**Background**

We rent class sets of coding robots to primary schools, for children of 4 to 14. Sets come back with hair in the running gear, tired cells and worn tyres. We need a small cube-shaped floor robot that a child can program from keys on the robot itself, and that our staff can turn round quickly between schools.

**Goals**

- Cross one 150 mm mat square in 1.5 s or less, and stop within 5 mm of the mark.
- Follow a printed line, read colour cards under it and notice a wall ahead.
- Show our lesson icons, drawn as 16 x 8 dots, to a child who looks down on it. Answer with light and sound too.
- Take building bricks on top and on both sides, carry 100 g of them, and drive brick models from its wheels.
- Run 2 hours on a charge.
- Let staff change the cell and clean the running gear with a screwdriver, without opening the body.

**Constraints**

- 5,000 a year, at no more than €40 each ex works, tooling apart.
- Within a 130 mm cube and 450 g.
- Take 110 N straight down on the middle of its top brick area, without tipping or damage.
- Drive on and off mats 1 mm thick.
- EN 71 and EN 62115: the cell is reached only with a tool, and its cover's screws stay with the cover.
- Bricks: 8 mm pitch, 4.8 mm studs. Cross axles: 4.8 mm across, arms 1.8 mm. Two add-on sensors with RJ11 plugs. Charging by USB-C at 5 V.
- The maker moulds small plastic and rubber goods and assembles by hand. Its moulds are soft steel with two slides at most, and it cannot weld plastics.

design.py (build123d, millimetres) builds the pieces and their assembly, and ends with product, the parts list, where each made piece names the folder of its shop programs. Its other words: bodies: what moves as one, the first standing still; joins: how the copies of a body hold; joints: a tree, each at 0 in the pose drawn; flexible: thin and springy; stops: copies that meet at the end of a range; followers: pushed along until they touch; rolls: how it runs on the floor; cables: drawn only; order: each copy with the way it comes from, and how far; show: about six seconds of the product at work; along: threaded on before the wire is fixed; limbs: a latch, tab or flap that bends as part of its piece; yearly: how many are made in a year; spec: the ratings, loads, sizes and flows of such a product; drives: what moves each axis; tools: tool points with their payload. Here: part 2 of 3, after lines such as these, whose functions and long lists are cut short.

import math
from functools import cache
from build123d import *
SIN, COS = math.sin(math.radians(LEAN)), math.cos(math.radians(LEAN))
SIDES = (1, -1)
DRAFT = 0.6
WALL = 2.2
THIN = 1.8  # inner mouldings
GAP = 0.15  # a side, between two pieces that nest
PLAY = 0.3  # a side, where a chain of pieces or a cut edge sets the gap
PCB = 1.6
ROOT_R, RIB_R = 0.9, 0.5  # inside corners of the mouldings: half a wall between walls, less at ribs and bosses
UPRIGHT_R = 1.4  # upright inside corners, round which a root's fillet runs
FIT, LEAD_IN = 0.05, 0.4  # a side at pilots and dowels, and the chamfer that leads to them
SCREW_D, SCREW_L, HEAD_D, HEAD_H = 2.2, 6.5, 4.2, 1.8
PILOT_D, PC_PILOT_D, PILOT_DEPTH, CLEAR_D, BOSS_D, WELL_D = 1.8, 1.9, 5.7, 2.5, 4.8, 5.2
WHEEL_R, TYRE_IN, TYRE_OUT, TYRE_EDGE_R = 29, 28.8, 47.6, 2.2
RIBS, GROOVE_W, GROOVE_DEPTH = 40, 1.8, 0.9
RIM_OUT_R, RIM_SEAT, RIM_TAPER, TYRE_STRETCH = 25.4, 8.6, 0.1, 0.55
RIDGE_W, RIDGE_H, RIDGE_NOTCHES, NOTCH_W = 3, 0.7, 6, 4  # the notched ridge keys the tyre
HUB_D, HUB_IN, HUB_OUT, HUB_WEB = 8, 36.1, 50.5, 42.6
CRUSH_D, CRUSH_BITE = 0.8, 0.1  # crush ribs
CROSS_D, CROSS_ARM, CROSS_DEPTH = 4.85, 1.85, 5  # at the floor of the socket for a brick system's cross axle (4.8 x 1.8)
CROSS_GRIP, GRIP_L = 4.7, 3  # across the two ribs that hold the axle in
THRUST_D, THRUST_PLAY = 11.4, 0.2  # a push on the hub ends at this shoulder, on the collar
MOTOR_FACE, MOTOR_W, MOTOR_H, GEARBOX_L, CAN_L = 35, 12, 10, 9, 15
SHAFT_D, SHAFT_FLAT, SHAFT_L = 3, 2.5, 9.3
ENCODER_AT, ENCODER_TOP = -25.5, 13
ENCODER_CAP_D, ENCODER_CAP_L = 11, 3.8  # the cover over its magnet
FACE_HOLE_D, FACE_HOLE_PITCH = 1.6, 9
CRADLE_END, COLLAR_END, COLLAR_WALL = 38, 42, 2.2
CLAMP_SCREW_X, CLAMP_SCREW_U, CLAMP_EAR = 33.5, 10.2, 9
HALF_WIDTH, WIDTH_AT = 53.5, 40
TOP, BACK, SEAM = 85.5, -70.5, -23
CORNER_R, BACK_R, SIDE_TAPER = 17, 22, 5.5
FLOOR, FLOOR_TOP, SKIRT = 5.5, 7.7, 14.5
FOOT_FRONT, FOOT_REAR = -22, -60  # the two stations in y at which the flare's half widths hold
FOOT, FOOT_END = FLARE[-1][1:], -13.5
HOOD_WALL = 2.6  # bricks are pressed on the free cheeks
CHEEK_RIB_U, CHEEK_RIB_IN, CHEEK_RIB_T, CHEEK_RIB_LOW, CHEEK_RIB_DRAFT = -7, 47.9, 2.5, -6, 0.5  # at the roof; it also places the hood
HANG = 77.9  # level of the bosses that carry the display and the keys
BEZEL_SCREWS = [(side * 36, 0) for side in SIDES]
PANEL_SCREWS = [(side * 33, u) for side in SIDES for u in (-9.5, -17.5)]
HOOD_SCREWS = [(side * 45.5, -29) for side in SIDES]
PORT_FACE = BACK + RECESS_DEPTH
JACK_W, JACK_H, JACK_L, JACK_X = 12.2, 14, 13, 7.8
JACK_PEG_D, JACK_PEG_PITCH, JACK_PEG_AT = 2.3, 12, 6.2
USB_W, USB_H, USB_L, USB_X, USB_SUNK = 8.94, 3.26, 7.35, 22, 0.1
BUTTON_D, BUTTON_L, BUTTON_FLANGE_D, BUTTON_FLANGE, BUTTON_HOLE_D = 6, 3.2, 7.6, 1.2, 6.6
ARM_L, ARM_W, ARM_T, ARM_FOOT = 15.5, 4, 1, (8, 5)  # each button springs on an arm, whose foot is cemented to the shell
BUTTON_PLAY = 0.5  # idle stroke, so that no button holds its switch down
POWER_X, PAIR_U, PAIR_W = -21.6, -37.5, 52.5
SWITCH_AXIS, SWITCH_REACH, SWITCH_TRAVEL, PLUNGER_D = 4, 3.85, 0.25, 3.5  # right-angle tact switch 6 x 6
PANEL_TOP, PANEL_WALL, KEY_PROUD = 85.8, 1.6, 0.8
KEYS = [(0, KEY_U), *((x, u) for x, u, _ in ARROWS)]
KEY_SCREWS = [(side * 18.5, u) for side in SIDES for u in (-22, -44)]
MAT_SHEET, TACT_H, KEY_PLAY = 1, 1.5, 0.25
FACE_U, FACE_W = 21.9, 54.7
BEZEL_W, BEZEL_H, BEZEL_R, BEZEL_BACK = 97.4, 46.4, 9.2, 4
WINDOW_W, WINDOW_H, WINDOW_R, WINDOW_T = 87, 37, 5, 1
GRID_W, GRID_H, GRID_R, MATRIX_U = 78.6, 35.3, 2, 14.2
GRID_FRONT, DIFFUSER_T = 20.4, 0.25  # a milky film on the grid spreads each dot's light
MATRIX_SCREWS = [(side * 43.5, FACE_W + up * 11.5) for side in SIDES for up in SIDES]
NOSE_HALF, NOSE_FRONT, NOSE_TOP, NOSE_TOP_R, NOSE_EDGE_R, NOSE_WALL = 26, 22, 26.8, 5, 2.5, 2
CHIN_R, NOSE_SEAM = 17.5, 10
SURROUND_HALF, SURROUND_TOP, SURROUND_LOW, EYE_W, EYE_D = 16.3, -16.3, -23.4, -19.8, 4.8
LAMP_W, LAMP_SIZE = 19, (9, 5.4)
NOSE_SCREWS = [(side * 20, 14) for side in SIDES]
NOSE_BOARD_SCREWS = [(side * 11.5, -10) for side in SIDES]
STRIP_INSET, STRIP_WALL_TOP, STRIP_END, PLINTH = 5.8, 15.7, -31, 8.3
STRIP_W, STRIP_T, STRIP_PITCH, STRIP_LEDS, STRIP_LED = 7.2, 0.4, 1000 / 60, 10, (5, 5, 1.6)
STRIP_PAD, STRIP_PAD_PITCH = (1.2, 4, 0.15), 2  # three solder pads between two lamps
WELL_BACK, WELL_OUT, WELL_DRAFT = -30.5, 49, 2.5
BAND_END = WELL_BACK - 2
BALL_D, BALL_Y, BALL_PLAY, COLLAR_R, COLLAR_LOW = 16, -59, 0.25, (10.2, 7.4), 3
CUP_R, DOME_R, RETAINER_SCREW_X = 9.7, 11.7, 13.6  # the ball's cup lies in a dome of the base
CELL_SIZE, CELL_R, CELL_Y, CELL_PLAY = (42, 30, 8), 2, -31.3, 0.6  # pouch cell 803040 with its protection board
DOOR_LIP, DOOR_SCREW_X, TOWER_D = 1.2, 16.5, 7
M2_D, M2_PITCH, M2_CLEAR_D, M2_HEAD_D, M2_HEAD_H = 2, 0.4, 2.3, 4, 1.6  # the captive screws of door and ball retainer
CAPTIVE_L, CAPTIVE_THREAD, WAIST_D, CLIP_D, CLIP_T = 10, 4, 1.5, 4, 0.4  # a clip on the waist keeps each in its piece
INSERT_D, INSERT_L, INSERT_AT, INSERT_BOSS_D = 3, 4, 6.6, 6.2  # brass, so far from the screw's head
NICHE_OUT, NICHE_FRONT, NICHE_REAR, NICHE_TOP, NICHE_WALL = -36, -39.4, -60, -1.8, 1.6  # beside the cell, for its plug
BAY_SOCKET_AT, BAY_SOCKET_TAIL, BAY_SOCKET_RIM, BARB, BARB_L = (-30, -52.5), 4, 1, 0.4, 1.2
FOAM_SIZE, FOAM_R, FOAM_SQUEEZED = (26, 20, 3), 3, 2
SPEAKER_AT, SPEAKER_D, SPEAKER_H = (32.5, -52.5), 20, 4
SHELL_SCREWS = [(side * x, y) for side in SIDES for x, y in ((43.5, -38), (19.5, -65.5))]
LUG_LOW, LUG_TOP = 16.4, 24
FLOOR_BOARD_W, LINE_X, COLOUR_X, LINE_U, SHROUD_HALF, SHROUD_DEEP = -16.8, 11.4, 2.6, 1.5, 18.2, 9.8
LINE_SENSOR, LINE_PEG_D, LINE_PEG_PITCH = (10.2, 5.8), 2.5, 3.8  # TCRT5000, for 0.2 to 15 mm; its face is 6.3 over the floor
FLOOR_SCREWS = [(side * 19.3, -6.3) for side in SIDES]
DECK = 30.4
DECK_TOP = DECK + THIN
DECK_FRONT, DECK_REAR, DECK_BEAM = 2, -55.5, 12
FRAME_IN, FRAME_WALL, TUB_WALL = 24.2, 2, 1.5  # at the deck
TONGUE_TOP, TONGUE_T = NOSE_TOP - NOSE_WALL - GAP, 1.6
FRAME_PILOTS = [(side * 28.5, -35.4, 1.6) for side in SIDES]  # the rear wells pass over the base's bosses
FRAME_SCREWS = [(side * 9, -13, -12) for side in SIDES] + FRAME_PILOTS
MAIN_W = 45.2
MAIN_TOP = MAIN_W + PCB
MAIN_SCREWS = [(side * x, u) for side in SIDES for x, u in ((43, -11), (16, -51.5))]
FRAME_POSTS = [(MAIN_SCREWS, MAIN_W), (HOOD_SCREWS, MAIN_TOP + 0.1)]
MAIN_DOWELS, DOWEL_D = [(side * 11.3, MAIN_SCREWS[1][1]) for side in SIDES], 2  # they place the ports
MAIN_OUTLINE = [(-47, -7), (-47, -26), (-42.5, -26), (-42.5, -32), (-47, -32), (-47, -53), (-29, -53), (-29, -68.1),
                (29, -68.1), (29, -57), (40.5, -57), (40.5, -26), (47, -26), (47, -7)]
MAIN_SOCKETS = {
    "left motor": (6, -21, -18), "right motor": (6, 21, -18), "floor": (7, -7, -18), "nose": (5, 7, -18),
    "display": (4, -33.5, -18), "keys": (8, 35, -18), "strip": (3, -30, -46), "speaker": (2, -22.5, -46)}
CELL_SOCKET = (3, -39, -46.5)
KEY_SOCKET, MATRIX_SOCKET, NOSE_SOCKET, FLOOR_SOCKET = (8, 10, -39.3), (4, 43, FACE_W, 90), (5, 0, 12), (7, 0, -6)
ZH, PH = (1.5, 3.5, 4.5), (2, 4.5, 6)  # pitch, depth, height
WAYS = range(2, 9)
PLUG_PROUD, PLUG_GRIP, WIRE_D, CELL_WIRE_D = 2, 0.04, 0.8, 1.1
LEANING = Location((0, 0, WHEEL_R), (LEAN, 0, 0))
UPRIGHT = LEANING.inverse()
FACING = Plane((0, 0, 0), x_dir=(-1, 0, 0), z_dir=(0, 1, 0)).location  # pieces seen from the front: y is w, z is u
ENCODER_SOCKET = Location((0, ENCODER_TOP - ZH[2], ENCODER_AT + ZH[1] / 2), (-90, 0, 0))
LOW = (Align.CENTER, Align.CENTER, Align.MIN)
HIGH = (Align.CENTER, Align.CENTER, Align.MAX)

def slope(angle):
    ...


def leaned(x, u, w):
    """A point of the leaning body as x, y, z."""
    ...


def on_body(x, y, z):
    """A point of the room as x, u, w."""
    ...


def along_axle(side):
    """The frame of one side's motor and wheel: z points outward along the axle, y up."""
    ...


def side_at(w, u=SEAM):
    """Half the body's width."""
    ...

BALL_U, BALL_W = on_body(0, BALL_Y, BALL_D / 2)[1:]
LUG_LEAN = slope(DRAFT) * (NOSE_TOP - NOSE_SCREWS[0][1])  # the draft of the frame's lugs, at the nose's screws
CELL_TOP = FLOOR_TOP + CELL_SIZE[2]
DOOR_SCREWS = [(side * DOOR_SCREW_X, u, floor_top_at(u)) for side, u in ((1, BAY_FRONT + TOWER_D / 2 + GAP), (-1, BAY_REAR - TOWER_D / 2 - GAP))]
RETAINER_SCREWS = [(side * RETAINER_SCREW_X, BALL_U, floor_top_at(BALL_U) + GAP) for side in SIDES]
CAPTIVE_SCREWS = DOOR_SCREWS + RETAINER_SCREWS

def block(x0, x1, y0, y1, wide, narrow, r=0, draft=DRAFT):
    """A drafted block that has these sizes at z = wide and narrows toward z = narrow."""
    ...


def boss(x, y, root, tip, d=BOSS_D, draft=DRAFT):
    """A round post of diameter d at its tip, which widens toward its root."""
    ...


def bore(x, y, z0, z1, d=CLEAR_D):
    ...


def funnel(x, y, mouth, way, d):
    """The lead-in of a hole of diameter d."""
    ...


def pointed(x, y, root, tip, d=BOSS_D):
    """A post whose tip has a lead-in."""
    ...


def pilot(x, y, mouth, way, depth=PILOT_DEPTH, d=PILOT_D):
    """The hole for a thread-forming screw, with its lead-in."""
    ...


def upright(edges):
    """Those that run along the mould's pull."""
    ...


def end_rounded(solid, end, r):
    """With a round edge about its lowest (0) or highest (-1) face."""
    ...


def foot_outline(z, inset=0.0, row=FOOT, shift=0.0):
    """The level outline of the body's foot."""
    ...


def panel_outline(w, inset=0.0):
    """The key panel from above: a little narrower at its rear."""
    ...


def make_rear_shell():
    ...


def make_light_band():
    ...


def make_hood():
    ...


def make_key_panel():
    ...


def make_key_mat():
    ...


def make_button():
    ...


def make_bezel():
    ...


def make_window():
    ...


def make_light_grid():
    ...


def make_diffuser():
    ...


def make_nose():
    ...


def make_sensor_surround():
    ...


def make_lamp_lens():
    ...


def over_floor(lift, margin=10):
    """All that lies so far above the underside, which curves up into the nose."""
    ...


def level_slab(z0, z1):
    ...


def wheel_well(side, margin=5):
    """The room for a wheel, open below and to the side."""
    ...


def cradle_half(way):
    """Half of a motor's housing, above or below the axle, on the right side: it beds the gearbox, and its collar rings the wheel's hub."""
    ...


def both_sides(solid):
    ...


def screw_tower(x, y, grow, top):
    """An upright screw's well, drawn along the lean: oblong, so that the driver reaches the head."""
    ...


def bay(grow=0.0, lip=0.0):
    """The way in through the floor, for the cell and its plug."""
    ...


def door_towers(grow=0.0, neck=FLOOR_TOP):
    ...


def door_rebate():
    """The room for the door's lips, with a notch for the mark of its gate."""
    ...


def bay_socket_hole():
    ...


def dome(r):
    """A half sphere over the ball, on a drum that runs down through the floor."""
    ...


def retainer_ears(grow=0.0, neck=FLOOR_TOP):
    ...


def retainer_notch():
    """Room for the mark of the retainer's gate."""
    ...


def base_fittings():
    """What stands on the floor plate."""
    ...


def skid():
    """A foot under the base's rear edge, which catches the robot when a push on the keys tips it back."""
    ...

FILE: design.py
def make_base():
    _, speaker_u, _ = on_body(*SPEAKER_AT, FLOOR_TOP)
    with BuildPart() as plate:
        extrude(foot_outline(FLOOR), amount=FLOOR_TOP - FLOOR)
        fillet([e for e in plate.faces().sort_by(Axis.Z)[0].edges() if e.center().Y < FOOT_FRONT], 1)
    with BuildPart() as p:
        add(plate.part.moved(UPRIGHT))
        add(both_sides(skid()))
        tongue = block(-NOSE_HALF - 1, NOSE_HALF + 1, -22, NOSE_SEAM + 1, -27, -10, draft=0)
        add((tongue & over_floor(0)) - over_floor(FLOOR_TOP - FLOOR))
        add(base_fittings())
        split(bisect_by=Plane((0, NOSE_SEAM - 0.05, -26), z_dir=(0, 1, slope(DRAFT))), keep=Keep.BOTTOM)  # seam with the nose
        add([wheel_well(side) for side in SIDES], mode=Mode.SUBTRACT)
        # motor cradles
        outside, rooms = cradle_half(-1)
        clamp_screws = [(side * CLAMP_SCREW_X, way * CLAMP_SCREW_U) for side in SIDES for way in SIDES]
        add(both_sides(outside))
        fillet([e for e in p.edges(Select.NEW) if abs(e.center().X) > NOSE_HALF - 0.5 and e.center().Z < -FIT], ROOT_R)
        add([boss(x, u, 0, -PILOT_DEPTH - 0.5, BOSS_D + 0.6) for x, u in clamp_screws])
        for room in rooms:
            add(both_sides(room), mode=Mode.SUBTRACT)
        add([pilot(x, u, 0, -1, PILOT_DEPTH + 1) for x, u in clamp_screws], mode=Mode.SUBTRACT)
        # room for the ball's cup and its retainer, open below
        add([dome(CUP_R), *retainer_ears(PLAY, CELL_TOP), retainer_notch()], mode=Mode.SUBTRACT)
        # opening for the cell and its plug, with rebates for the door; over each captive screw, room for its clip and a seat for its insert
        add([bay(), door_rebate(), bay_socket_hole(), *door_towers(PLAY, CELL_TOP)], mode=Mode.SUBTRACT)
        for x, u, w in CAPTIVE_SCREWS:
            seat, top = w + INSERT_AT, w + INSERT_AT + INSERT_L
            add([bore(x, u, w + THIN, w + THIN + 2 * CLIP_T, CLIP_D + 2 * PLAY), boss(x, u, w + THIN, seat, M2_CLEAR_D),
                 bore(x, u, seat, top, INSERT_D), funnel(x, u, top, -1, INSERT_D - PLAY)], mode=Mode.SUBTRACT)
        # screw wells and pilots, window for the floor sensors, speaker grille
        add([screw_tower(x, y, 0, LUG_LOW - THIN) for x, y in SHELL_SCREWS], mode=Mode.SUBTRACT)
        for x, y in SHELL_SCREWS:
            _, u, w = on_body(x, y, LUG_LOW - THIN / 2)
            add(block(x - CLEAR_D / 2, x + CLEAR_D / 2, u - 1.5, u + 1.5, w - 3, w + 3, CLEAR_D / 2, 0), mode=Mode.SUBTRACT)
        add([pilot(x, u, w, -1) for x, u, w in FRAME_SCREWS], mode=Mode.SUBTRACT)
        add([pilot(x, u, FLOOR_BOARD_W, -1, SCREW_L - PCB + 0.2) for x, u in FLOOR_SCREWS], mode=Mode.SUBTRACT)
        add(shroud_block(GAP, -27), mode=Mode.SUBTRACT)
        with BuildSketch(Plane((SPEAKER_AT[0], speaker_u, -15))):
            Circle(0.8)
            for ring in (1, 2):
                with PolarLocations(3.3 * ring, 6 * ring):
                    Circle(0.8)
        extrude(amount=10, mode=Mode.SUBTRACT)
    return p.part


def make_cell_door():
    with BuildPart() as p:
        add([bay(-PLAY) & level_slab(0, FLOOR_TOP), bay(-PLAY, DOOR_LIP) & level_slab(0, FLOOR + DOOR_LIP)])
        add(door_towers())
        add(level_slab(FLOOR, CELL_TOP), mode=Mode.INTERSECT)
        for x, u, w in DOOR_SCREWS:
            add([boss(x, u, w - 6, w, HEAD_D + 0.4), bore(x, u, w, w + THIN, M2_CLEAR_D)], mode=Mode.SUBTRACT)
    return p.part


def shroud_block(grow, low):
    half, deep = SHROUD_HALF + grow, SHROUD_DEEP / 2 + grow
    return block(-half, half, LINE_U - deep, LINE_U + deep, FLOOR_BOARD_W, low, 1)


def make_floor_shroud():
    cell = SHROUD_DEEP / 2 - 1.15
    with BuildPart() as p:
        add(shroud_block(0, -26) & over_floor(0.1))
        add(both_sides(block(SHROUD_HALF - 1, SHROUD_HALF + 1.3, LINE_U - 2, LINE_U + 3, FLOOR_BOARD_W, FLOOR_BOARD_W - 1.2, draft=0)))
        for x, half in ((LINE_X, LINE_SENSOR[0] / 2 + 0.4), (COLOUR_X, COLOUR_X - 0.5)):
            add(both_sides(block(x - half, x + half, LINE_U - cell, LINE_U + cell, FLOOR_BOARD_W, -26)), mode=Mode.SUBTRACT)
    return p.part


def make_ball_cup():
    """A lining for the base's dome. The ball runs on the pad at its crown."""
    r = BALL_D / 2
    with BuildPart() as p:
        Sphere(CUP_R, arc_size1=0, align=LOW)
        Sphere(r + BALL_PLAY, mode=Mode.SUBTRACT)
        add(boss(0, 0, r + 0.5, r - 1.5, 8, 10))
        Sphere(r + 0.04, mode=Mode.SUBTRACT)
    return p.part


def make_ball_retainer():
    """The collar that keeps the ball in; it comes off from below, to clean the ball."""
    with BuildPart() as collar:
        with Locations((0, BALL_Y, FLOOR)):
            Cone(*COLLAR_R[::-1], FLOOR - COLLAR_LOW, align=HIGH)
    with BuildPart() as p:
        # ring under the cup, and two ears
        add(boss(0, BALL_U, BALL_W - 9, BALL_W - GAP, 2 * (CUP_R - GAP)))
        add(retainer_ears())
        add(level_slab(FLOOR, CELL_TOP), mode=Mode.INTERSECT)
        add(bore(0, BALL_U, BALL_W - GAP, BALL_W + 3, 2 * (CUP_R + GAP)), mode=Mode.SUBTRACT)
        add(collar.part.moved(UPRIGHT))
        with Locations((0, BALL_U, BALL_W)):
            Sphere(BALL_D / 2 + BALL_PLAY, mode=Mode.SUBTRACT)
            Cylinder(COLLAR_R[1] - 0.5, BALL_D, align=HIGH, mode=Mode.SUBTRACT)
        for x, u, w in RETAINER_SCREWS:
            add([boss(x, u, w - 6, w, HEAD_D + 0.4), bore(x, u, w, w + THIN, M2_CLEAR_D)], mode=Mode.SUBTRACT)
    return p.part


def make_motor_clamp():
    outside, rooms = cradle_half(1)
    with BuildPart() as p:
        add(outside)
        with BuildSketch():
            with Locations((CLAMP_SCREW_X, 0)):
                RectangleRounded(CLAMP_EAR, 2 * CLAMP_SCREW_U + BOSS_D + 0.8, 2.5)
        extrude(amount=THIN)
        for room in rooms:
            add(room, mode=Mode.SUBTRACT)
        for plate in (MOTOR_FACE - 0.4, MOTOR_FACE - GEARBOX_L + 0.4):  # crush ribs on the gearbox's end plates, clear of its gears
            with BuildSketch(Plane.YZ.offset(plate)):
                with Locations(*[(way * 3, MOTOR_H / 2 - CRUSH_BITE + CRUSH_D / 2) for way in SIDES]):
                    Circle(CRUSH_D / 2)
            extrude(amount=0.4 + GAP, both=True)
        add([bore(CLAMP_SCREW_X, way * CLAMP_SCREW_U, 0, THIN) for way in SIDES], mode=Mode.SUBTRACT)
    return p.part


# Inner frame

def press_tub(inset):
    """The pocket in the deck whose floor presses the foam on the cell."""
    u = on_body(0, CELL_Y, CELL_TOP)[1]
    tub = block(-12 + inset, 12 - inset, u - 9 + inset, u + 8 - inset, DECK_TOP, -15, 4 - inset)
    return end_rounded(tub & level_slab(CELL_TOP + FOAM_SQUEEZED + inset, 100), 0, ROOT_R + TUB_WALL - inset)


def upper_well():
    """The upper half of the right wheel's well, with a screw well in its corner. It runs on past the deck's edges, and is trimmed with them."""
    x, u, _ = FRAME_PILOTS[0]
    with BuildPart() as p:
        for w in (DECK + 1, 0):
            less = slope(DRAFT) * (DECK - w)
            inner, outer, rear, back = FRAME_IN + less, FRAME_IN + FRAME_WALL - less, BAND_END + less, WELL_BACK - less
            with BuildSketch(Plane.XY.offset(w)) as section:
                Polygon((inner, u), (x, u), (x, rear), (HALF_WIDTH, rear), (HALF_WIDTH, back), (outer, back), (outer, NOSE_FRONT), (inner, NOSE_FRONT), align=None)
                with Locations((x, u)):
                    Circle(x - inner)
                fillet([section.vertices().sort_by_distance(corner)[0] for corner in ((outer, back), (x + 3, rear))], UPRIGHT_R)
        loft(ruled=True)
        add(block(FRAME_IN + FRAME_WALL, HALF_WIDTH + 5, u - 5, WELL_BACK + 5, -1, GAP, draft=0) + block(0, HALF_WIDTH, u - 5, BAND_END, -1, GAP, draft=0), mode=Mode.SUBTRACT)
    return p.part


def make_inner_frame():
    wing, step, side = side_at(DECK) - HOOD_WALL - 0.2, SEAM + 1.85, WELL_OUT - 0.3
    half = [(wing, NOSE_FRONT), (wing, step), (side, step), (side, BAND_END - 2), (33, -45), (22, -45), (22, DECK_REAR)]
    web, beam_top = FRAME_SCREWS[0][1], DECK_TOP + DECK_BEAM
    with BuildPart() as p:
        # upper halves of the wheel wells, whose inner walls stand on those of the base; a web through the front screw wells lets the driver pass to the nose
        add(both_sides(upper_well()))
        add([block(-FRAME_IN - 1, FRAME_IN + 1, web - 0.8, web + 0.8, DECK + 1, NOSE_SCREWS[0][1] + 3.5),
             *[boss(x, u, DECK + 1, w, WELL_D + 2.4) for x, u, w in FRAME_SCREWS[:2]]])
        fillet(upright(p.edges(Select.NEW)), UPRIGHT_R)
        # deck, tub over the cell, and the beam along the front edge
        add([block(-HALF_WIDTH - 5, HALF_WIDTH + 5, DECK_REAR - 5, NOSE_FRONT + 5, DECK, DECK_TOP, draft=0), press_tub(0)])
        fillet([e for e in p.edges(Select.NEW) if e.center().Z < DECK + FIT], ROOT_R)
        add(block(-HALF_WIDTH, HALF_WIDTH, DECK_FRONT - THIN, NOSE_SEAM, DECK_TOP - FIT, beam_top))
        fillet(p.edges(Select.NEW), ROOT_R)
        # posts for the main board and the hood; ribs tie the board's two dowels to its posts, and brace those of the hood
        posts = [boss(x, u, DECK + 1, top) for places, top in FRAME_POSTS for x, u in places]
        for x, u in MAIN_DOWELS:
            posts += [pointed(x, u, DECK + 1, MAIN_TOP + 2 * LEAD_IN, DOWEL_D), block(x, math.copysign(MAIN_SCREWS[1][0] - 1.5, x), u - 0.7, u + 0.7, DECK + 1, MAIN_W)]
        posts += [block(x - math.copysign(2, x), x - math.copysign(6, x), u - 0.8, u + 0.8, DECK + 1, MAIN_W) for x, u in HOOD_SCREWS]
        add(posts)
        fillet(p.edges(Select.LAST).filter_by_position(Axis.Z, DECK_TOP - FIT, DECK_TOP + FIT), RIB_R)
        # step down to the nose, with two lugs for its screws
        ledge = block(-FRAME_IN - 1, FRAME_IN + 1, DECK_FRONT - THIN, NOSE_FRONT - 1, DECK + 1, NOSE_TOP - THIN)
        x, w = NOSE_SCREWS[0]
        add([ledge.fillet(ROOT_R + THIN, ledge.edges().group_by(Axis.Z)[0].sort_by(Axis.Y)[:1]),
             *both_sides(block(x - 3.6, x + 5, NOSE_SEAM - THIN - 2 * LUG_LEAN, NOSE_SEAM + 2, NOSE_TOP, w - 3))])
        fillet([e for e in p.edges(Select.NEW) if e.center().Y < NOSE_SEAM - 1], RIB_R)
        add(end_rounded(block(-70, 70, DECK_FRONT + slope(DRAFT) * (DECK_TOP - NOSE_TOP), 40, NOSE_TOP, beam_top + 1, UPRIGHT_R, -DRAFT), 0, ROOT_R), mode=Mode.SUBTRACT)
        split(bisect_by=Plane((0, NOSE_SEAM, NOSE_TOP), z_dir=(0, 1, -slope(DRAFT))), keep=Keep.BOTTOM)
        # a shelf at each end of the beam for the hood's ribs, the deck's outline, and a notch for each motor clamp
        add(both_sides(block(BEZEL_W / 2 - 4, HALF_WIDTH, DECK_FRONT - 1, BEZEL_BACK - GAP, DECK, DECK_TOP, draft=0)))
        with BuildSketch(Plane.XY.offset(DECK)) as outline:
            Polygon(*half[::-1], *[(-x, u) for x, u in half], align=None)
            fillet(outline.vertices(), ROOT_R)
        extrude(amount=MAIN_TOP, both=True, taper=DRAFT, mode=Mode.INTERSECT)
        add(end_rounded(block(-30, 30, -MOTOR_W / 2 - 2.2, NOSE_FRONT, 0, MOTOR_H / 2 + THIN + PLAY), -1, RIB_R), mode=Mode.SUBTRACT)
        # each lug is forked, and has a tongue that carries the nose
        add(both_sides(block(x - 3, x + 3, NOSE_SEAM - 1, NOSE_SEAM + 2.5, TONGUE_TOP, TONGUE_TOP - TONGUE_T, draft=0)))
        with BuildSketch(Plane.XZ.offset(-NOSE_SEAM)):
            with Locations((x, w - 2), (-x, w - 2)):
                SlotCenterToCenter(4, CLEAR_D, rotation=90)
        extrude(amount=2 * THIN, mode=Mode.SUBTRACT)
        # the insides of tub and screw wells, the window for the leads; the posts are cored from below
        add(press_tub(TUB_WALL), mode=Mode.SUBTRACT)
        fillet(p.edges(Select.LAST).filter_by_position(Axis.Z, DECK_TOP - FIT, DECK_TOP + FIT), ROOT_R + TUB_WALL)
        add([boss(x, u, DECK_TOP, w + THIN, WELL_D - 0.2) for x, u, w in FRAME_SCREWS], mode=Mode.SUBTRACT)
        add([bore(x, u, w, w + THIN) for x, u, w in FRAME_SCREWS], mode=Mode.SUBTRACT)
        for x, u, w in FRAME_PILOTS:
            add([boss(x, u, 0, w, BOSS_D + 2 * FIT), funnel(x, u, GAP, 1, BOSS_D + 2 * FIT)], mode=Mode.SUBTRACT)
        add(block(-22.5, 22.5, -7.5, DECK_FRONT - THIN - ROOT_R - 0.1, DECK - 1, DECK_TOP + 1, 2, 0), mode=Mode.SUBTRACT)
        for places, top in FRAME_POSTS:
            add([pilot(x, u, top, -1) for x, u in places], mode=Mode.SUBTRACT)
            add([boss(x, u, DECK - ROOT_R, top - PILOT_DEPTH - 1.3, 2.2) for x, u in places], mode=Mode.SUBTRACT)
        # notches for the ribs of the cheeks
        notch = CHEEK_RIB_T / 2 - slope(CHEEK_RIB_DRAFT) * (TOP - DECK_TOP) + FIT
        with BuildSketch(Plane.YZ.offset(CHEEK_RIB_IN)):
            with Locations((CHEEK_RIB_U, DECK)):
                Polygon((notch, 0), (notch, THIN - 2 * LEAD_IN), (notch + LEAD_IN, THIN), (-notch - LEAD_IN, THIN), (-notch, THIN - 2 * LEAD_IN), (-notch, 0), align=None)
        add(both_sides(extrude(amount=5, mode=Mode.PRIVATE)), mode=Mode.SUBTRACT)
    return p.part


# Wheels

TYRE_MIDDLE = (TYRE_IN + TYRE_OUT) / 2


def shaft_outline(z, grow=0.0):
    """The motor's 3 mm D-shaft."""
    with BuildSketch(Plane.XY.offset(z)) as outline:
        Circle(SHAFT_D / 2 + grow)
        with Locations((0, SHAFT_FLAT - SHAFT_D / 2 + grow)):
            Rectangle(SHAFT_D, SHAFT_D, align=(Align.CENTER, Align.MIN), mode=Mode.SUBTRACT)
    return outline.sketch


def cross_outline(z, grow):
    with BuildSketch(Plane.XY.offset(z)) as outline:
        Rectangle(HUB_D, CROSS_ARM + 2 * grow)
        Rectangle(CROSS_ARM + 2 * grow, HUB_D)
        Circle(CROSS_D / 2 + grow, mode=Mode.INTERSECT)
    return outline.sketch


def ridge_section(r, play):
    foot, crest = RIDGE_W / 2 + play, RIDGE_W / 2 - RIDGE_H + play
    return [(r, TYRE_MIDDLE - foot), (r + RIDGE_H + play, TYRE_MIDDLE - crest), (r + RIDGE_H + play, TYRE_MIDDLE + crest), (r, TYRE_MIDDLE + foot)]


def ridge_notches(r, play):
    with BuildPart() as p:
        with BuildSketch(Plane.XY.offset(TYRE_MIDDLE)):
            with PolarLocations(r, RIDGE_NOTCHES):
                Rectangle(2 * RIDGE_H, NOTCH_W - 2 * play, align=(Align.MIN, Align.CENTER))
        extrude(amount=RIDGE_W / 2 + 0.3, both=True)
    return p.part


def make_wheel_hub():
    inner, outer, r = TYRE_IN + 0.6, TYRE_OUT - 0.6, RIM_OUT_R
    web_out, lean, hub_r, shoulder = HUB_WEB + THIN, RIM_TAPER, HUB_D / 2, COLLAR_END + THRUST_PLAY
    with BuildPart() as p:
        with BuildSketch(Plane.XZ) as section:
            Polygon((0, HUB_IN), (hub_r - 0.5, HUB_IN), (hub_r, HUB_IN + 0.5), (hub_r, shoulder), (THRUST_D / 2, shoulder),
                    (THRUST_D / 2 + LEAD_IN, HUB_WEB), (r - THIN - lean, HUB_WEB), (r - THIN + lean, inner),
                    (r - 0.5, inner), (r - lean, inner + 0.4), (r, TYRE_MIDDLE - RIM_SEAT / 2), *ridge_section(r, 0),
                    (r, TYRE_MIDDLE + RIM_SEAT / 2), (r - lean, outer - 0.4), (r - 0.5, outer),
                    (r - THIN, outer), (r - THIN - lean, web_out), (hub_r + lean, web_out), (hub_r, HUB_OUT), (0, HUB_OUT), align=None)
            fillet(section.vertices().filter_by_position(Axis.Y, HUB_WEB - FIT, web_out + FIT), ROOT_R)  # where the web meets hub and rim
        revolve(axis=Axis.Z)
        with PolarLocations(0, 6):
            add(block(hub_r - 0.5, r - 1, -0.6, 0.6, web_out - FIT, outer - 0.3))
        fillet([e for e in p.edges(Select.NEW) if e.center().Z < outer - 0.4], RIB_R)
        add(ridge_notches(r, 0), mode=Mode.SUBTRACT)
        # the shaft bottoms in its bore, between two crush ribs on the flat and two opposite
        bottom, off = MOTOR_FACE + SHAFT_L, CRUSH_D / 2 - CRUSH_BITE
        extrude(shaft_outline(HUB_IN, 0.05), amount=bottom - HUB_IN, mode=Mode.SUBTRACT)
        for way in SIDES:
            add(bore(way * 0.65, SHAFT_FLAT - SHAFT_D / 2 + off, HUB_IN, bottom, CRUSH_D))
            add(bore(0, -SHAFT_D / 2 - off, HUB_IN, bottom, CRUSH_D).rotate(Axis.Z, way * 50))
        with Locations((0, 0, HUB_IN)):
            Cone(SHAFT_D / 2 + 0.4, SHAFT_D / 2 - 0.6, 1, align=LOW, mode=Mode.SUBTRACT)
        # the cross axle slides to the floor of its socket, between two ribs on the tips of its arms
        floor = HUB_OUT - CROSS_DEPTH
        loft([cross_outline(floor, 0), cross_outline(HUB_OUT, slope(DRAFT) * CROSS_DEPTH)], ruled=True, mode=Mode.SUBTRACT)
        loft([cross_outline(HUB_OUT - LEAD_IN, 0), cross_outline(HUB_OUT, LEAD_IN)], ruled=True, mode=Mode.SUBTRACT)
        add([bore(way * (CROSS_GRIP + CRUSH_D) / 2, 0, floor, floor + GRIP_L, CRUSH_D) for way in SIDES])
    return p.part


def make_tyre():
    # drawn unstretched: on its rim it is 0.9 larger across
    r = RIM_OUT_R - TYRE_STRETCH
    with BuildPart() as p:
        with BuildSketch(Plane.XZ) as section:
            Polygon((r, TYRE_IN), (WHEEL_R, TYRE_IN), (WHEEL_R, TYRE_OUT), (r, TYRE_OUT), *ridge_section(r, GAP)[::-1], align=None)
            fillet(section.vertices().group_by(Axis.X)[-1], TYRE_EDGE_R)
        revolve(axis=Axis.Z)
        add(ridge_notches(r, GAP))
        with BuildSketch(Plane.XY.offset(TYRE_IN)):
            with PolarLocations(WHEEL_R + 0.5, RIBS, start_angle=180 / RIBS):
                RectangleRounded(2 * GROOVE_DEPTH + 1, GROOVE_W, 0.6)
        extrude(amount=TYRE_OUT - TYRE_IN, mode=Mode.SUBTRACT)
    return p.part


# Boards and the pad on the cell

def bare_board(outline, screws, pegs=()):
    """pegs: x, y and diameter of the holes for dowels and for the pegs of its parts."""
    with BuildPart() as p:
        extrude(outline, amount=PCB)
        add([*[bore(x, y, 0, PCB) for x, y in screws], *[bore(x, y, 0, PCB, d) for x, y, d in pegs]], mode=Mode.SUBTRACT)
    return p.part


def rounded_outline(corners, r):
    with BuildSketch() as outline:
        Polygon(*corners, align=None)
        fillet(outline.vertices(), r)
    return outline.sketch


def oblong(half, low, high, r):
    return rounded_outline([(-half, low), (half, low), (half, high), (-half, high)], r)


def make_main_board():
    pegs = [(side * JACK_X + way * JACK_PEG_PITCH / 2, PORT_FACE + JACK_PEG_AT, JACK_PEG_D) for side in SIDES for way in SIDES]
    dowels = [(x, u, DOWEL_D + 3 * FIT) for x, u in MAIN_DOWELS]
    return bare_board(rounded_outline(MAIN_OUTLINE, 1.5), MAIN_SCREWS, pegs + dowels)


def make_display_board():
    return bare_board(oblong(BEZEL_W / 2 - 2.4, FACE_W - BEZEL_H / 2 + 2.4, FACE_W + BEZEL_H / 2 - 2.4, BEZEL_R - 2), MATRIX_SCREWS)


def make_key_board():
    return bare_board(panel_outline(0, PANEL_WALL + 0.3), KEY_SCREWS)


def make_nose_board():
    return bare_board(oblong(SURROUND_HALF - 0.6, EYE_W - 1.6, LAMP_W + 4.5, 1), NOSE_BOARD_SCREWS)


def make_floor_board():
    pegs = [(side * LINE_X, LINE_U + way * LINE_PEG_PITCH / 2, LINE_PEG_D) for side in SIDES for way in SIDES]
    return bare_board(oblong(NOSE_HALF - 3.5, -9.5, LINE_U + SHROUD_DEEP / 2, 1.5), FLOOR_SCREWS, pegs)


def make_foam_pad():
    with BuildPart() as p:
        with BuildSketch():
            RectangleRounded(*FOAM_SIZE[:2], FOAM_R)
        extrude(amount=FOAM_SIZE[2])
    return p.part


# Bought parts

def make_screw():
    with BuildPart() as p:
        with BuildSketch(Plane.XZ):
            Polygon((0, -SCREW_L), (0.2, -SCREW_L), (SCREW_D / 2, -SCREW_L + 0.8 * SCREW_D), (SCREW_D / 2, 0), (HEAD_D / 2, 0),
                    (HEAD_D / 2, 1), (HEAD_D / 3, HEAD_H), (0, HEAD_H), align=None)
        revolve(axis=Axis.Z)
        with Locations((0, 0, HEAD_H)):
            Box(2.2, 0.5, 0.9, align=HIGH, mode=Mode.SUBTRACT)
            Box(0.5, 2.2, 0.9, align=HIGH, mode=Mode.SUBTRACT)
    return p.part


def make_captive_screw():
    """M2 pan head screw with a waisted shank."""
    r, waist, thread = M2_D / 2, WAIST_D / 2, CAPTIVE_THREAD - CAPTIVE_L
    with BuildPart() as p:
        with BuildSketch(Plane.XZ):
            Polygon((0, -CAPTIVE_L), (waist, -CAPTIVE_L), (r, r - waist - CAPTIVE_L), (r, thread), (waist, thread), (waist, 0),
                    (M2_HEAD_D / 2, 0), (M2_HEAD_D / 2, 0.7), (0.3 * M2_HEAD_D, M2_HEAD_H), (0, M2_HEAD_H), align=None)
        revolve(axis=Axis.Z)
        with Locations((0, 0, M2_HEAD_H)):
            Box(2, 0.5, 0.9, align=HIGH, mode=Mode.SUBTRACT)
            Box(0.5, 2, 0.9, align=HIGH, mode=Mode.SUBTRACT)
    return p.part


def make_clip():
    with BuildPart() as p:
        with BuildSketch():
            Circle(CLIP_D / 2)
            Circle(WAIST_D / 2, mode=Mode.SUBTRACT)
            Rectangle(CLIP_D, 0.85 * WAIST_D, align=(Align.MIN, Align.CENTER), mode=Mode.SUBTRACT)
        extrude(amount=CLIP_T)
    return p.part


def make_insert():
    with BuildPart() as p:
        Cylinder(INSERT_D / 2, INSERT_L, align=HIGH)
        Cylinder(M2_D / 2, INSERT_L, align=HIGH, mode=Mode.SUBTRACT)
    return p.part


def make_gearmotor():
    """Case, from the gearbox's face back: plates and pillars, gear train, can, Hall encoder with its socket and the cover over its magnet."""
    with BuildPart() as p:
        for z in (0, -5.2, 0.8 - GEARBOX_L):
            add(block(-MOTOR_W / 2, MOTOR_W / 2, -MOTOR_H / 2, MOTOR_H / 2, z, z - 0.8, 0.6, 0))
        add([bore(way * 4.4, way * 3.4, 0, -GEARBOX_L, 2.2) for way in SIDES])
        add([bore(3.3, -2.2, -2.8, -8.2, 4.6), bore(-3.3, 2.2, -2.8, -8.2, 4.6), bore(0, 0, 0, 0.6, 3.9)])
        with BuildSketch(Plane.XY.offset(-GEARBOX_L)):
            Circle(MOTOR_W / 2)
            Rectangle(MOTOR_W, MOTOR_H, mode=Mode.INTERSECT)
        extrude(amount=-CAN_L)
        add([bore(0, 0, -GEARBOX_L - CAN_L, ENCODER_AT, 5), bore(0, 0, ENCODER_AT - 1, ENCODER_AT - 1 - ENCODER_CAP_L, ENCODER_CAP_D)])
        fillet(p.edges().sort_by(Axis.Z)[0], 0.8)
        add(block(-MOTOR_W / 2, MOTOR_W / 2, -MOTOR_W / 2, ENCODER_TOP, ENCODER_AT, ENCODER_AT - 1, 1, 0))
        add(make_socket(6).moved(ENCODER_SOCKET))
        add(bore(0, 0, 0.6, -2.6, SHAFT_D + 0.06), mode=Mode.SUBTRACT)
        add([bore(way * FACE_HOLE_PITCH / 2, 0, 0, -0.8, FACE_HOLE_D) for way in SIDES], mode=Mode.SUBTRACT)
    return p.part

def make_gearmotor_shaft():
    with BuildPart() as p:
        extrude(shaft_outline(0.7), amount=SHAFT_L - 0.7)
        chamfer(p.faces().sort_by(Axis.Z)[-1].edges(), 0.3)
        add([bore(0, 0, -2.5, 0.7, SHAFT_D), bore(0, 0, -0.85, -2.5, 6.6)])
    return p.part


def socket_size(ways, series):
    pitch, depth, height = series
    return pitch * (ways + 1), depth, height


def make_socket(ways, series=ZH):
    """A shrouded pin header; a slot in one wall keys its plug."""
    width, depth, height = socket_size(ways, series)
    with BuildPart() as p:
        Box(width, depth, height, align=LOW)
        with Locations((0, 0, height)):
            Box(width - 1, depth - 1, height - 1, align=HIGH, mode=Mode.SUBTRACT)
            Box(1.6, depth / 2, height - 1, align=(Align.CENTER, Align.MIN, Align.MAX), mode=Mode.SUBTRACT)
    return p.part


def make_bay_socket():
    """A socket on a lead, which snaps into a panel: a rim behind the panel, and a barb at each end."""
    width, depth, height = socket_size(3, PH)
    panel = height - BARB_L
    with BuildPart() as p:
        with Locations((0, 0, panel - NICHE_WALL)):
            Box(width + 2 * BAY_SOCKET_RIM, depth + 2 * BAY_SOCKET_RIM, BAY_SOCKET_RIM, align=HIGH)
            Box(width, depth, BAY_SOCKET_RIM, align=HIGH, mode=Mode.SUBTRACT)
        add(make_socket(3, PH))
        Box(width, depth, BAY_SOCKET_TAIL, align=HIGH)
        with BuildSketch(Plane.XZ):
            Polygon((width / 2, panel + FIT), (width / 2 + GAP + BARB, panel + FIT), (width / 2, height), align=None)
        add(both_sides(extrude(amount=1, both=True, mode=Mode.PRIVATE)))
    return p.part


def make_plug(ways, series=ZH):
    width, depth, height = socket_size(ways, series)
    with BuildPart() as p:
        with Locations((0, 0, 1)):
            Box(width - 1 + PLUG_GRIP, depth - 1, height - 1, align=LOW)
            Box(1.4, depth / 2, height - 1, align=(Align.CENTER, Align.MIN, Align.MIN))
        with Locations((0, 0, height + 0.1)):
            Box(width - 0.4, depth - 0.6, PLUG_PROUD - 0.1, align=LOW)
            Box(width - 1, depth - 1, 0.1, align=HIGH)
    return p.part


def make_jack():
    """RJ11 jack, from the middle of its mouth's foot: contacts on the board's side, latch away from it."""
    with BuildPart() as p:
        Box(JACK_W, JACK_L, JACK_H, align=(Align.CENTER, Align.MIN, Align.MIN))
        with BuildSketch(Plane.XZ):
            for width, low, high in ((9.85, 2.6, 9.45), (6.1, 9.45, 11), (4.05, 11, 12.7)):
                with Locations((0, low)):
                    Rectangle(width, high - low, align=(Align.CENTER, Align.MIN))
        extrude(amount=-10.5, mode=Mode.SUBTRACT)
        with BuildSketch(Plane.YZ.offset(-0.2)):
            Polygon((1.5, 2.3), (9, 4.6), (9, 5), (1.5, 2.8), align=None)
        wire = extrude(amount=0.4, mode=Mode.PRIVATE)
        with GridLocations(1.02, 0, 4, 1):
            add(wire)
        add([bore(way * JACK_PEG_PITCH / 2, JACK_PEG_AT, -PCB - 0.8, 2, JACK_PEG_D - 0.1) for way in SIDES])
    return p.part


def make_usb_socket():
    with BuildPart() as p:
        with BuildSketch(Plane.XZ):
            with Locations((0, USB_H / 2)):
                RectangleRounded(USB_W, USB_H, 1.4)
        extrude(amount=-USB_L)
        with BuildSketch(Plane.XZ):
            with Locations((0, USB_H / 2)):
                RectangleRounded(8.34, 2.56, 1.1)
        extrude(amount=-6.2, mode=Mode.SUBTRACT)
        with Locations((0, 1.2, USB_H / 2)):
            Box(6.7, 5.2, 0.7, align=(Align.CENTER, Align.MIN, Align.CENTER))
    return p.part


def make_side_switch():
    """Right-angle tact switch, from between its two pins; the plunger points to +y."""
    with BuildPart() as p:
        add([block(-3, 3, -0.9, 2.6, 0, 7, draft=0), block(-3.7, 3.7, -3.2, 2.3, 0, 6.6, draft=0)])
        add(block(-3.3, 3.3, -3.2, -0.9, 0, 7, draft=0), mode=Mode.SUBTRACT)
        with BuildSketch(Plane.XZ.offset(-2.6)):
            with Locations((0, SWITCH_AXIS)):
                Circle(1.8)
        extrude(amount=1 + SWITCH_TRAVEL, mode=Mode.SUBTRACT)
    return p.part


def make_side_switch_plunger():
    with BuildPart() as p:
        with BuildSketch(Plane.XZ.offset(-SWITCH_REACH)):
            with Locations((0, SWITCH_AXIS)):
                Circle(PLUNGER_D / 2)
        extrude(amount=SWITCH_REACH - 1.6)
    return p.part


def make_key_switch():
    with BuildPart() as p:
        Box(5.1, 5.1, TACT_H - 0.3, align=LOW)
        Cylinder(1, TACT_H, align=LOW)
    return p.part


def make_cell():
    with BuildPart() as p:
        Box(*CELL_SIZE, align=LOW)
        fillet(p.edges().filter_by(Axis.X), CELL_R)
    return p.part


def make_speaker():
    with BuildPart() as p:
        with BuildSketch(Plane.XZ):
            r = SPEAKER_D / 2
            Polygon((0, 1.2), (r - 1.5, 0.6), (r - 1.5, 0), (r, 0), (r, 2), (0.6 * r, 2.4), (0.6 * r, SPEAKER_H), (0, SPEAKER_H), align=None)
        revolve(axis=Axis.Z)
    return p.part


def strip_places(count):
    """So many places along the strip's outer face, a lamp's pitch apart, each with its way out."""
    path = foot_outline(PLINTH + STRIP_W / 2, STRIP_INSET - STRIP_T).wire()
    middle = path.param_at_point((0, FOOT[0] + STRIP_INSET - STRIP_T, PLINTH + STRIP_W / 2))
    steps = [(middle + STRIP_PITCH * (k - (count - 1) / 2) / path.length) % 1 for k in range(count)]
    return [Plane(path @ t, x_dir=(0, 0, 1), z_dir=(path % t).cross(Vector(0, 0, 1))) for t in steps]


def make_light_strip():
    with BuildPart() as p:
        extrude(foot_outline(PLINTH, STRIP_INSET - STRIP_T), amount=STRIP_W)
        with Locations(*strip_places(STRIP_LEDS)):
            Box(*STRIP_LED[:2], 2 * STRIP_LED[2])
        with Locations(*strip_places(STRIP_LEDS - 1)):
            with GridLocations(STRIP_PAD_PITCH, 0, 3, 1):
                Box(*STRIP_PAD[:2], 2 * STRIP_PAD[2])
        extrude(foot_outline(PLINTH, STRIP_INSET), amount=STRIP_W, mode=Mode.SUBTRACT)
        split(bisect_by=Plane.XZ.offset(-STRIP_END), keep=Keep.TOP)
    return p.part


def make_ball():
    with BuildPart() as p:
        Sphere(BALL_D / 2)
    return p.part


# Where the boards lie, and their parts on them

def on_board(x, y, turn=0, under=False):
    return Location((x, y, 0 if under else PCB), (0, 0, turn)) * Rotation(0, 180 if under else 0, 0)


def screwed(x, y, z, upward=False):
    """A screw whose head bears at z."""
    return Location((x, y, z), (180 if upward else 0, 0, 0))


FRONT = LEANING * FACING
MAIN_BOARD = LEANING * Location((0, 0, MAIN_W))
KEY_BOARD = LEANING * Location((0, 0, HANG))
DISPLAY_BOARD = FRONT * Location((0, 0, MATRIX_U - PCB))
NOSE_BOARD = FRONT * Location((0, 0, NOSE_SEAM - PCB))
FLOOR_BOARD = LEANING * Location((0, 0, FLOOR_BOARD_W + PCB), (0, 180, 0))
MOTORS = [LEANING * along_axle(side) * Location((0, 0, MOTOR_FACE)) for side in SIDES]

# Each button's flange lies just inside the shell, and its switch's plunger an idle stroke behind the flange.
BUTTON_STACK = BUTTON_FLANGE + BUTTON_PLAY + SWITCH_REACH
POWER_BUTTON = Plane((POWER_X, BACK + WALL + 0.02, MAIN_W - SWITCH_AXIS), x_dir=(1, 0, 0), z_dir=(0, -1, 0))
PAIR_BUTTON = Plane((WALL + 0.04 - side_at(PAIR_W, PAIR_U), PAIR_U, PAIR_W), x_dir=(slope(SIDE_TAPER), -1, 0), z_dir=(-1, -slope(SIDE_TAPER), slope(DRAFT)))
BUTTONS = [POWER_BUTTON, PAIR_BUTTON]
POWER_SWITCH = (*tuple(POWER_BUTTON.offset(-BUTTON_STACK).origin)[:2], 180, True)
PAIR_SWITCH = (*tuple(PAIR_BUTTON.offset(-BUTTON_STACK).origin)[:2], 90 + SIDE_TAPER, False)
JACKS = [(side * JACK_X, PORT_FACE, 0, True) for side in SIDES]
USB = (USB_X, PORT_FACE + USB_SUNK, 0, True)

SOCKETS = {name: (ways, MAIN_BOARD * on_board(x, y)) for name, (ways, x, y) in MAIN_SOCKETS.items()} | {
    name: (ways, board * on_board(*place, under=True)) for name, board, (ways, *place) in (
        ("floor board", FLOOR_BOARD, FLOOR_SOCKET), ("nose board", NOSE_BOARD, NOSE_SOCKET),
        ("key board", KEY_BOARD, KEY_SOCKET), ("display board", DISPLAY_BOARD, MATRIX_SOCKET))}
PLUGS = SOCKETS | {"right encoder": (6, MOTORS[0] * ENCODER_SOCKET), "left encoder": (6, MOTORS[1] * ENCODER_SOCKET)}
SUPPLY_PLUG = MAIN_BOARD * on_board(*CELL_SOCKET[1:])
BAY_SOCKET = LEANING * screwed(*BAY_SOCKET_AT, NICHE_TOP + PH[2] - BARB_L, True)
CAPTIVE_HEADS = [LEANING * screwed(x, u, w, True) for x, u, w in CAPTIVE_SCREWS]

SCREWS = {
    "floor board": [LEANING * screwed(x, u, FLOOR_BOARD_W + PCB) for x, u in FLOOR_SCREWS],
    "clamps": [LEANING * screwed(side * CLAMP_SCREW_X, way * CLAMP_SCREW_U, THIN) for side in SIDES for way in SIDES],
    "nose board": [FRONT * screwed(x, w, NOSE_SEAM - PCB, True) for x, w in NOSE_BOARD_SCREWS],
    "nose": [FRONT * screwed(x, w, NOSE_SEAM - LUG_LEAN - THIN, True) for x, w in NOSE_SCREWS],
    "frame": [LEANING * screwed(x, u, w + THIN) for x, u, w in FRAME_SCREWS],
    "main board": [LEANING * screwed(x, u, MAIN_TOP) for x, u in MAIN_SCREWS],
    "display board": [FRONT * screwed(x, w, MATRIX_U - PCB, True) for x, w in MATRIX_SCREWS],
    "bezel": [LEANING * screwed(x, u, HANG - THIN, True) for x, u in BEZEL_SCREWS],
    "key board": [LEANING * screwed(x, u, HANG, True) for x, u in KEY_SCREWS],
    "key panel": [LEANING * screwed(x, u, HANG - THIN, True) for x, u in PANEL_SCREWS],
    "hood": [LEANING * screwed(x, u, MAIN_TOP + 0.1 + THIN) for x, u in HOOD_SCREWS],
    "shell": [screwed(x, y, LUG_LOW - THIN, True) for x, y in SHELL_SCREWS],
}


def with_ways(connectors, ways):
    return [place for n, place in connectors.values() if n == ways]


def screws(job):
    """The names of the screws that do one job."""
    jobs = [name for name, places in SCREWS.items() for _ in places]
    return [f"Screw-{k + 1}" for k, name in enumerate(jobs) if name == job]


def connector(kind, name):
    """The copy's name of a lead's "Socket" or "Plug"."""
    ways = PLUGS[name][0]
    return f"{kind} {ways} way-{[n for n in PLUGS if PLUGS[n][0] == ways].index(name) + 1}"


def way(x, u, w):
    """A direction of the leaning body as x, y, z."""
    return [x, u * COS - w * SIN, u * SIN + w * COS]


def plug_end(place, series=ZH):
    """Where wires leave a plug: their row lies along x, and they leave along z."""
    return Plane(place).offset(series[2] + PLUG_PROUD)


def lead(colours, start, points, end, d=WIRE_D, pitch=ZH[0]):
    """The wires of one lead, each from a contact to that of the same number: apart at the contacts, side by side along the way."""
    across, ahead = start.x_dir, start.z_dir
    stations = [(start.origin, ahead, across * pitch)]
    for at, heading in points:
        before, ahead = ahead, Vector(way(*heading)).normalized()
        across -= (before + ahead) * across.dot(ahead) / (1 + before.dot(ahead))  # the row turns with the lead, without a twist
        stations.append((Vector(leaned(*at)), ahead, across * d * 1.1))
    stations.append((end.origin, -end.z_dir, end.x_dir * pitch))
    return [{"d": d, "finish": f"{colour} rubber", "through": [["body", list(at + step * (k - (len(colours) - 1) / 2)), list(ahead)] for at, ahead, step in stations]}
            for k, colour in enumerate(colours)]


def plugged_lead(colours, start, points, end):
    return lead(colours, plug_end(PLUGS[start][1]), points, plug_end(PLUGS[end][1]))


def over_board(name, x, u):
    """A lead rises past the main board's edge at x, u and arches down into its socket."""
    _, to_x, to_u = CELL_SOCKET if name == "cell" else MAIN_SOCKETS[name]
    top = MAIN_TOP + (PH if name == "cell" else ZH)[2] + PLUG_PROUD + 1
    crown = ((x + to_x) / 2, (u + to_u) / 2, top + math.hypot(to_x - x, to_u - u) / 2)
    return [((x, u, DECK), (0, 0, 1)), ((x, u, top), (0, 0, 1)), (crown, (to_x - x, to_u - u, 0))]


if __name__ == "__main__":
    screw, hub, tyre, clamp, button = make_screw(), make_wheel_hub(), make_tyre(), make_motor_clamp(), make_button()
    motor, shaft, jack, key_switch = make_gearmotor(), make_gearmotor_shaft(), make_jack(), make_key_switch()
    switch, plunger = make_side_switch(), make_side_switch_plunger()
    captive, clip, insert, cell_plug = make_captive_screw(), make_clip(), make_insert(), make_plug(3, PH)
    socket, plug = ({ways: make(ways) for ways in WAYS} for make in (make_socket, make_plug))
    assembly = Compound(children=[
        LEANING * make_base(),  # Base-1
        Location() * make_rear_shell(),  # Rear shell-1
        LEANING * make_hood(),  # Hood-1
        Location() * make_light_band(),  # Light band-1
        Location() * make_light_strip(),  # Light strip-1
        LEANING * make_inner_frame(),  # Inner frame-1
        FRONT * make_nose(),  # Nose-1
        FRONT * make_sensor_surround(),  # Sensor surround-1
        FRONT * make_lamp_lens(),  # Lamp lens-1
        FRONT * make_bezel(),  # Bezel-1
        FRONT * Location((0, FACE_W, FACE_U - WINDOW_T)) * make_window(),  # Display window-1
        FRONT * make_light_grid(),  # Light grid-1
        FRONT * Location((0, FACE_W, GRID_FRONT)) * make_diffuser(),  # Diffuser-1
        LEANING * make_key_panel(),  # Key panel-1
        LEANING * make_key_mat(),  # Key mat-1
        *[LEANING * place.location * button for place in BUTTONS],  # Button
        LEANING * make_floor_shroud(),  # Floor shroud-1
        Location((0, BALL_Y, BALL_D / 2)) * make_ball(),  # Ball-1
        LEANING * Location((0, BALL_U, BALL_W)) * make_ball_cup(),  # Ball cup-1
        LEANING * make_ball_retainer(),  # Ball retainer-1
        *[place * motor for place in MOTORS],  # Gearmotor
        *[place * shaft for place in MOTORS],  # Gearmotor shaft
        *[LEANING * Rotation(0, 0, turn) * clamp for turn in (0, 180)],  # Motor clamp
        *[LEANING * along_axle(side) * hub for side in SIDES],  # Wheel hub
        *[Location((0, 0, WHEEL_R)) * along_axle(side) * tyre for side in SIDES],  # Tyre
        Location((0, CELL_Y, FLOOR_TOP)) * make_cell(),  # Cell-1
        Location((0, CELL_Y, CELL_TOP)) * make_foam_pad(),  # Foam pad-1
        LEANING * make_cell_door(),  # Cell door-1
        *[place * captive for place in CAPTIVE_HEADS],  # Captive screw
        *[LEANING * Location((x, u, w + THIN)) * clip for x, u, w in CAPTIVE_SCREWS],  # Retaining clip
        *[LEANING * Location((x, u, w + INSERT_AT + INSERT_L)) * insert for x, u, w in CAPTIVE_SCREWS],  # Insert
        Location((*SPEAKER_AT, FLOOR_TOP)) * make_speaker(),  # Speaker-1
        MAIN_BOARD * make_main_board(),  # Main board-1
        DISPLAY_BOARD * make_display_board(),  # Display board-1
        KEY_BOARD * make_key_board(),  # Key board-1
        NOSE_BOARD * make_nose_board(),  # Nose board-1
        FLOOR_BOARD * make_floor_board(),  # Floor board-1
        *[MAIN_BOARD * on_board(*place) * jack for place in JACKS],  # RJ11 jack
        MAIN_BOARD * on_board(*USB) * make_usb_socket(),  # USB socket-1
        *[MAIN_BOARD * on_board(*place) * switch for place in (POWER_SWITCH, PAIR_SWITCH)],  # Side switch
        *[MAIN_BOARD * on_board(*place) * plunger for place in (POWER_SWITCH, PAIR_SWITCH)],  # Switch plunger
        *[KEY_BOARD * on_board(x, u) * key_switch for x, u in KEYS],  # Key switch
        *[place * socket[8] for place in with_ways(SOCKETS, 8)],  # Socket 8 way
        *[place * socket[7] for place in with_ways(SOCKETS, 7)],  # Socket 7 way
        *[place * socket[6] for place in with_ways(SOCKETS, 6)],  # Socket 6 way
        *[place * socket[5] for place in with_ways(SOCKETS, 5)],  # Socket 5 way
        *[place * socket[4] for place in with_ways(SOCKETS, 4)],  # Socket 4 way
        *[place * socket[3] for place in with_ways(SOCKETS, 3)],  # Socket 3 way
        *[place * socket[2] for place in with_ways(SOCKETS, 2)],  # Socket 2 way
        SUPPLY_PLUG * make_socket(3, PH),  # Cell socket-1
        BAY_SOCKET * make_bay_socket(),  # Bay socket-1
        *[place * plug[8] for place in with_ways(PLUGS, 8)],  # Plug 8 way
        *[place * plug[7] for place in with_ways(PLUGS, 7)],  # Plug 7 way
        *[place * plug[6] for place in with_ways(PLUGS, 6)],  # Plug 6 way
        *[place * plug[5] for place in with_ways(PLUGS, 5)],  # Plug 5 way
        *[place * plug[4] for place in with_ways(PLUGS, 4)],  # Plug 4 way
        *[place * plug[3] for place in with_ways(PLUGS, 3)],  # Plug 3 way
        *[place * plug[2] for place in with_ways(PLUGS, 2)],  # Plug 2 way
        *[place * cell_plug for place in (BAY_SOCKET, SUPPLY_PLUG)],  # Cell plug
        *[place * screw for places in SCREWS.values() for place in places],  # Screw
    ])

WHITE, BLUE, PURPLE, BLACK = "#f6f4ee plastic", "#aad8e6 plastic", "#84508a plastic", "black plastic"
GEARMOTOR = "DC gear motor N20 100:1, 6 V 0.36 A stall, with covered Hall encoder 7 pulses and suppression capacitor"
SIDE_SWITCH = "right-angle tact switch 6 x 6, 2.6 N, 12 V 50 mA"
UP, DOWN, BEHIND, AHEAD = way(0, 0, 1), way(0, 0, -1), way(0, -1, 0), way(0, 1, 0)
BOARD_PARTS = {
    "Main board-1": [*[connector("Socket", name) for name in MAIN_SOCKETS], "Cell socket-1", "RJ11 jack-1", "RJ11 jack-2", "USB socket-1", "Side switch-1", "Side switch-2"],
    "Key board-1": [connector("Socket", "key board"), *[f"Key switch-{k + 1}" for k in range(len(KEYS))]],
    "Display board-1": [connector("Socket", "display board")],
    "Nose board-1": [connector("Socket", "nose board")],
    "Floor board-1": [connector("Socket", "floor board")],
}
WHEEL_TORQUE, WHEEL_STALL, WHEEL_RPM = 0.015, 0.05, 74  # N m lasting, N m at stall and free speed on 3.7 V
WIRES, MOTOR_WIRES = ("red", "black", "yellow", "green", "blue", "white", "orange", "grey"), ("red", "blue", "yellow", "green", "black", "white")
CELL_WIRES = ("red", "black", "white")
CELL_TABS = Plane((-CELL_SIZE[0] / 2, CELL_Y - 7.5, FLOOR_TOP + 2.2), x_dir=(0, -1, 0), z_dir=(-1, 0, 0))
BAY_SOCKET_WIRES = Plane(BAY_SOCKET * Location((0, 0, -BAY_SOCKET_TAIL), (180, 0, 0)))
STRIP_PADS = Plane((-48.3, STRIP_END - 1.8, PLINTH + STRIP_W), x_dir=BEHIND, z_dir=way(0.5, 0, 1))  # the data input is at the strip's left end
SPEAKER_PADS = Plane((*SPEAKER_AT, FLOOR_TOP + SPEAKER_H))
PUSHES = [(1, "power", POWER_BUTTON), (2, "pairing", PAIR_BUTTON)]
ARM_PIVOT = 0.75 * ARM_L  # from the button's middle to where its bent arm seems to turn
SWING = {name: math.degrees((BUTTON_PLAY + SWITCH_TRAVEL) / (ARM_PIVOT + PLUNGER_D / 2 - over_plunger))
         for name, over_plunger in (("power", 0), ("pairing", PAIR_W - MAIN_TOP - SWITCH_AXIS))}
STEP = 150  # one programmed step on the mat


def pushed(name, place, stroke, holder):
    return {"name": name, "type": "slide", "on": "body", "moves": name, "at": leaned(*place.origin), "axis": way(*-place.z_dir), "range": [0, stroke], "holds_by": holder}


def put(copies, source, travel):
    return {"put": copies, "from": source, "travel": travel}


def group(name, *steps):
    return {"group": name, "steps": list(steps)}


def plugged(*names):
    return [connector("Plug", name) for name in names]


product = {
    "name": "Classroom coding robot (educational toy)",
    "yearly": 5000,
    "pieces": {
        "Base": {"folder": "base", "material": "ABS", "finish": WHITE},
        "Cell door": {"folder": "cell_door", "material": "ABS", "finish": WHITE},
        "Rear shell": {"folder": "rear_shell", "material": "ABS", "finish": WHITE},
        "Hood": {"folder": "hood", "material": "ABS", "finish": BLUE},
        "Light band": {"folder": "light_band", "material": "PC", "finish": "clear"},
        "Inner frame": {"folder": "inner_frame", "material": "ABS", "finish": BLACK},
        "Nose": {"folder": "nose", "material": "ABS", "finish": WHITE},
        "Sensor surround": {"folder": "sensor_surround", "material": "ABS", "finish": "#5c564e plastic"},
        "Lamp lens": {"folder": "lamp_lens", "material": "PC", "finish": "#e2e0dc plastic"},  # milky: it passes the lamp's light
        "Bezel": {"folder": "bezel", "material": "ABS", "finish": WHITE},
        "Display window": {"folder": "display_window", "material": "PC", "finish": "#16141a plastic"},  # smoked: the lit dots show through it
        "Light grid": {"folder": "light_grid", "material": "ABS", "finish": WHITE},  # its cells reflect the light to their mouths
        "Diffuser": {"folder": "diffuser", "material": "PET", "finish": "#e2e0dc plastic"},  # milky, self-adhesive: it passes the dots' light
        "Key panel": {"folder": "key_panel", "material": "PC", "finish": PURPLE},
        "Key mat": {"folder": "key_mat", "material": "silicone", "finish": "#7a4690 rubber"},  # translucent; its five keys flex 0.7 and have no joints
        "Button": {"folder": "button", "material": "ABS", "finish": PURPLE},
        "Floor shroud": {"folder": "floor_shroud", "material": "ABS", "finish": BLACK},
        "Ball cup": {"folder": "ball_cup", "material": "acetal (POM)", "finish": "white plastic"},
        "Ball retainer": {"folder": "ball_retainer", "material": "acetal (POM)", "finish": WHITE},
        "Motor clamp": {"folder": "motor_clamp", "material": "ABS", "finish": BLACK},
        "Wheel hub": {"folder": "wheel_hub", "material": "acetal (POM)", "finish": BLACK},
        "Tyre": {"folder": "tyre", "material": "rubber NR", "finish": "#343230 rubber"},
        "Foam pad": {"folder": "foam_pad", "material": "foam", "finish": "dark grey foam"},
        "Main board": {"folder": "main_board", "material": "FR4", "finish": "green plastic"},
        "Display board": {"folder": "display_board", "material": "FR4", "finish": BLACK},
        "Key board": {"folder": "key_board", "material": "FR4", "finish": "green plastic"},
        "Nose board": {"folder": "nose_board", "material": "FR4", "finish": BLACK},
        "Floor board": {"folder": "floor_board", "material": "FR4", "finish": BLACK},
        "Gearmotor": {"bought": GEARMOTOR, "material": "steel", "finish": "zinc steel", "grams": 13},
        "Gearmotor shaft": {"bought": GEARMOTOR, "material": "steel", "finish": "stainless steel", "grams": 1},
        "Ball": {"bought": "plastic bearing ball 16 mm, PA6", "material": "PA6", "finish": "#ecebe0 plastic", "grams": 2.4},
        "Cell": {"bought": "lithium polymer battery 803040, 3.7 V 1.0 Ah, with protection circuit and thermistor", "finish": "aluminium", "grams": 20},
        "Speaker": {"bought": "speaker 20 mm, 8 ohm 1 W", "finish": "zinc steel", "grams": 2.5},
        "Light strip": {"bought": "addressable RGB LED strip, 60 a metre, 3.5 to 5 V 1 W, self-adhesive", "finish": "#7dff9c plastic", "grams": 2, "flexible": True},
        "RJ11 jack": {"bought": "RJ11 modular jack 6P4C, right-angle", "finish": "#2a2c26 plastic", "grams": 2},
